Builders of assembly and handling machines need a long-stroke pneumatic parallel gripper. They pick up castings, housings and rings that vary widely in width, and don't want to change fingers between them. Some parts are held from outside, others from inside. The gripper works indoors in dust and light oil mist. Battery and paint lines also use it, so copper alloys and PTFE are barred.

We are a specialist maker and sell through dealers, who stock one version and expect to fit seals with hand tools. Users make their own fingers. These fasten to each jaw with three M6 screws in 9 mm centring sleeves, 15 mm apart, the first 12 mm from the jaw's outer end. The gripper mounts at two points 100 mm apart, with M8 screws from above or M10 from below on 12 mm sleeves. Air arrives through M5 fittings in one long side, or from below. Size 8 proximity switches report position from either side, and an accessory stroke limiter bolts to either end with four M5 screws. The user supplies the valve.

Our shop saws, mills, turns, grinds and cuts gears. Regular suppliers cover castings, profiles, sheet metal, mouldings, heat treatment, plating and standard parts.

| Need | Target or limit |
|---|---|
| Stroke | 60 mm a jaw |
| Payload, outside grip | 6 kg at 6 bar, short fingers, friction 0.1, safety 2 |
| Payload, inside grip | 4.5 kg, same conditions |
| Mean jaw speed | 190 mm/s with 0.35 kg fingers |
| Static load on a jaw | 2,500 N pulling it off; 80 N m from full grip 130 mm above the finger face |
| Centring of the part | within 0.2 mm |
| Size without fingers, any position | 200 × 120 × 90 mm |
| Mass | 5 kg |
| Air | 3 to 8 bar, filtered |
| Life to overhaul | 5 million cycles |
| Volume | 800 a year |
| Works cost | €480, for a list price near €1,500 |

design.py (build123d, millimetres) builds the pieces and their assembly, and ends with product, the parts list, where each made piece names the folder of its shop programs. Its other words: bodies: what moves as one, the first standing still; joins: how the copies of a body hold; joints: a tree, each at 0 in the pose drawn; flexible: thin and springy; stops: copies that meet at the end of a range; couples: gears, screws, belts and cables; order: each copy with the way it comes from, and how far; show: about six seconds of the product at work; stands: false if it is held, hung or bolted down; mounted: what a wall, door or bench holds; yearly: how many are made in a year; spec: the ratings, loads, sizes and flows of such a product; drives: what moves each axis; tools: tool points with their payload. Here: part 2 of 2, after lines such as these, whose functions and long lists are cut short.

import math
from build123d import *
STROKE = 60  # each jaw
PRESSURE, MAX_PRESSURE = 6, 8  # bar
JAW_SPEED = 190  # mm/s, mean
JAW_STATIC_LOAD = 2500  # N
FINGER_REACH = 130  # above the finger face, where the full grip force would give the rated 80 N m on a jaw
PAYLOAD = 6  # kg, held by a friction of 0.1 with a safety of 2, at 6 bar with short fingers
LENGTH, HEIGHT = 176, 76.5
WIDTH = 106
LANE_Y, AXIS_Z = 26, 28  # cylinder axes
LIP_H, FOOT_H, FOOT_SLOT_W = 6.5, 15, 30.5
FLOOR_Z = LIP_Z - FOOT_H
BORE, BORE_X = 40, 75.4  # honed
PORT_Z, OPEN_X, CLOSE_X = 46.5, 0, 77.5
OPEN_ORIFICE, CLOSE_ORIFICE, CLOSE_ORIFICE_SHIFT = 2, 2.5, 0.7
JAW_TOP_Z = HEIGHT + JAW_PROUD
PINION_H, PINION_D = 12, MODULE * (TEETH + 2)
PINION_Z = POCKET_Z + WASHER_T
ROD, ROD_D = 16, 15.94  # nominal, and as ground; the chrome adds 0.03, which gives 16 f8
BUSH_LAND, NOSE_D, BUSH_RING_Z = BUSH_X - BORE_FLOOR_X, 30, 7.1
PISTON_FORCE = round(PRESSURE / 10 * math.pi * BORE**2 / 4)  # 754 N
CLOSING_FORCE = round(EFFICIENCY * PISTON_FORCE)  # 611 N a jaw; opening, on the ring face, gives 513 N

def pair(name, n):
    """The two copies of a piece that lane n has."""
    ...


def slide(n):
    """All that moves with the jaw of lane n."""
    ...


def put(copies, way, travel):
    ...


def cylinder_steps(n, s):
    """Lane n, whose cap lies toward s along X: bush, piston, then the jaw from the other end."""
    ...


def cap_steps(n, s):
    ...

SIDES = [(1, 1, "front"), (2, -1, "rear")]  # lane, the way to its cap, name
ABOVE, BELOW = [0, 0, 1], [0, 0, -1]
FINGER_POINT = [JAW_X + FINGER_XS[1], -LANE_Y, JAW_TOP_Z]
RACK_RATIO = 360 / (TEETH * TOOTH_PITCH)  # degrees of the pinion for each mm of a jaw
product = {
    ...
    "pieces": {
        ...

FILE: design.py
        "Thrust washer": {"bought": "hardened thrust washer AS0821, 8 x 21 x 1", "material": "spring steel", "finish": "steel", "grams": 2.3},
    },
    "bodies": {"frame": ["Body-1"], "front slide": slide(1), "rear slide": slide(2), "pinion": ["Pinion-1", "Needle bush-1"]},
    "joins": [
        ["Axle-1", "Body-1", "press"],
        *[[ball, "Body-1", "press"] for name in ("Ball plug", "Large ball plug", "Gallery plug") for ball in pair(name, 1)],  # the balls swage their reamed seats and seal metal to metal
        *[[pin, f"{part}-{n}", "press"] for n in (1, 2) for pin in pair("Spring pin", n) for part in ("Jaw", "Driver")],
        *[join for n in (1, 2) for join in (
            [f"Damping disc-{n}", f"Piston rod-{n}", "press"],  # stretched on the rod, and pushed home again by every closing stroke
            [f"Damping disc-{n + 2}", f"Cylinder cap-{n}", "press"],  # stretched over the cap's barb
        )],
        ["Cover screw-1", "Body-1", "glue"],
        *[[screw, f"Jaw-{n}", "glue"] for n in (1, 2) for screw in pair("Jaw screw", n)],
        *[[f"{screw}-{n}", nut, "glue"] for n in (1, 2) for screw, nut in (
            ("Rod screw", f"Piston rod-{n}"), ("Piston screw", f"Piston rod-{n}"), ("Set screw", "Body-1"))],
    ],
    "joints": [
        *[{"name": f"{side} jaw", "type": "slide", "on": "frame", "moves": f"{side} slide", "at": [0, -s * LANE_Y, FLOOR_Z + FOOT_H / 2], "axis": [-s, 0, 0], "range": [0, STROKE]} for n, s, side in SIDES],
        {"name": "pinion", "type": "hinge", "on": "frame", "moves": "pinion", "at": [0, 0, PINION_Z + PINION_H / 2], "axis": [0, 0, -1]},  # no stops of its own; the racks turn it 286 degrees
    ],
    "stops": [stop for n, s, side in SIDES for stop in (
        {"joint": f"{side} jaw", "at": 0, "between": [f"Piston-{n}", f"Damping disc-{n + 2}"]},
        {"joint": f"{side} jaw", "at": STROKE, "between": [f"Damping disc-{n}", f"Rod bush-{n}"]},
    )],
    "couples": [
        {"follows": "pinion", "drive": "front jaw", "ratio": RACK_RATIO, "between": ["Pinion-1", "Jaw-1"]},
        {"follows": "rear jaw", "drive": "pinion", "ratio": 1 / RACK_RATIO, "between": ["Jaw-2", "Pinion-1"]},
    ],
    # Supply: air at 3 to 8 bar from an outside 5/2 valve. The end port feeds both cap chambers (closing), the middle port both
    # rod chambers (opening). There are no wires inside; 24 V proximity switches for the side slots are the user's accessories.
    "drives": [{"joint": "front jaw", "by": ["Body-1", "Piston-1"], "rated": CLOSING_FORCE, "peak": round(CLOSING_FORCE * MAX_PRESSURE / PRESSURE), "speed": JAW_SPEED, "brake": False}],
    "tools": [{"on": "Jaw-1", "at": FINGER_POINT, "payload_kg": PAYLOAD}],
    "order": [
        {"put": ["Body-1"]},
        put("Ball plug-1", [0, -1, 0], 10),
        put("Ball plug-2, Large ball plug-1, Large ball plug-2", [0, 1, 0], 12),
        put("Gallery plug-1", [1, 0, 0], 15),
        put("Gallery plug-2", [-1, 0, 0], 15),
        put("Sealing washer-1, Sealing washer-2", BELOW, 10),
        put("Port plug-1, Port plug-2", BELOW, 15),
        put("Axle-1", ABOVE, 35),
        *[step for n, s, side in SIDES for step in cylinder_steps(n, s)],
        put("Thrust washer-1", ABOVE, 30),
        put("Pinion-1", ABOVE, 30),
        put("Needle bush-1", ABOVE, 30),
        put("Thrust washer-2", ABOVE, 20),
        put("Pinion cover-1", ABOVE, 15),
        put("Cover screw-1", ABOVE, 20),
        *[step for n, s, side in SIDES for step in cap_steps(n, s)],
    ],
    "show": [
        {"move": {"front jaw": STROKE}, "seconds": 1.2},
        {"move": {"front jaw": STROKE}, "seconds": 0.5},
        {"move": {"front jaw": 0}, "seconds": 1.2},
        {"move": {"front jaw": STROKE * 0.6}, "seconds": 0.8},
        {"move": {"front jaw": STROKE * 0.6}, "seconds": 0.7},
        {"move": {"front jaw": 0}, "seconds": 0.8},
        {"move": {"front jaw": STROKE}, "seconds": 0.4},
        {"move": {"front jaw": 0}, "seconds": 0.4},
    ],
    "stands": False,
    "mounted": ["Body-1"],
    "spec": {
        "size": [LENGTH, WIDTH, JAW_TOP_Z],
        "grams": 4200,
        "mates": [["Body-1", "M5"], ["Body-1", "M10"], ["Jaw-1", "M6"]],
        # The rear jaw takes its travel from the pinion, but its force from its own piston
        "work": [{"drive": "front jaw", "by": "fluid", "out": "rear jaw", "travel": STROKE, "newtons": CLOSING_FORCE, "rated": PISTON_FORCE}],
        "flows": [  # from each side port to the far chamber that it feeds
            {"of": "air", "bar": PRESSURE, "in": [CLOSE_X, 3 - WIDTH / 2, PORT_Z], "out": [-CLOSE_X, LANE_Y, AXIS_Z + (NOSE_D + BORE) / 4], "bore": OPEN_ORIFICE},
            {"of": "air", "bar": PRESSURE, "in": [OPEN_X, 3 - WIDTH / 2, PORT_Z], "out": [-STROKE / 2, LANE_Y, AXIS_Z + (ROD + BORE) / 4], "bore": OPEN_ORIFICE},
        ],
        "loads": [
            {"on": "Jaw-1", "newtons": JAW_STATIC_LOAD, "way": ABOVE, "at": FINGER_POINT},
            {"on": "Jaw-1", "newtons": CLOSING_FORCE, "way": [1, 0, 0], "at": [*FINGER_POINT[:2], JAW_TOP_Z + FINGER_REACH]},
            {"in": "Body-1", "bar": MAX_PRESSURE},
        ],
    },
}
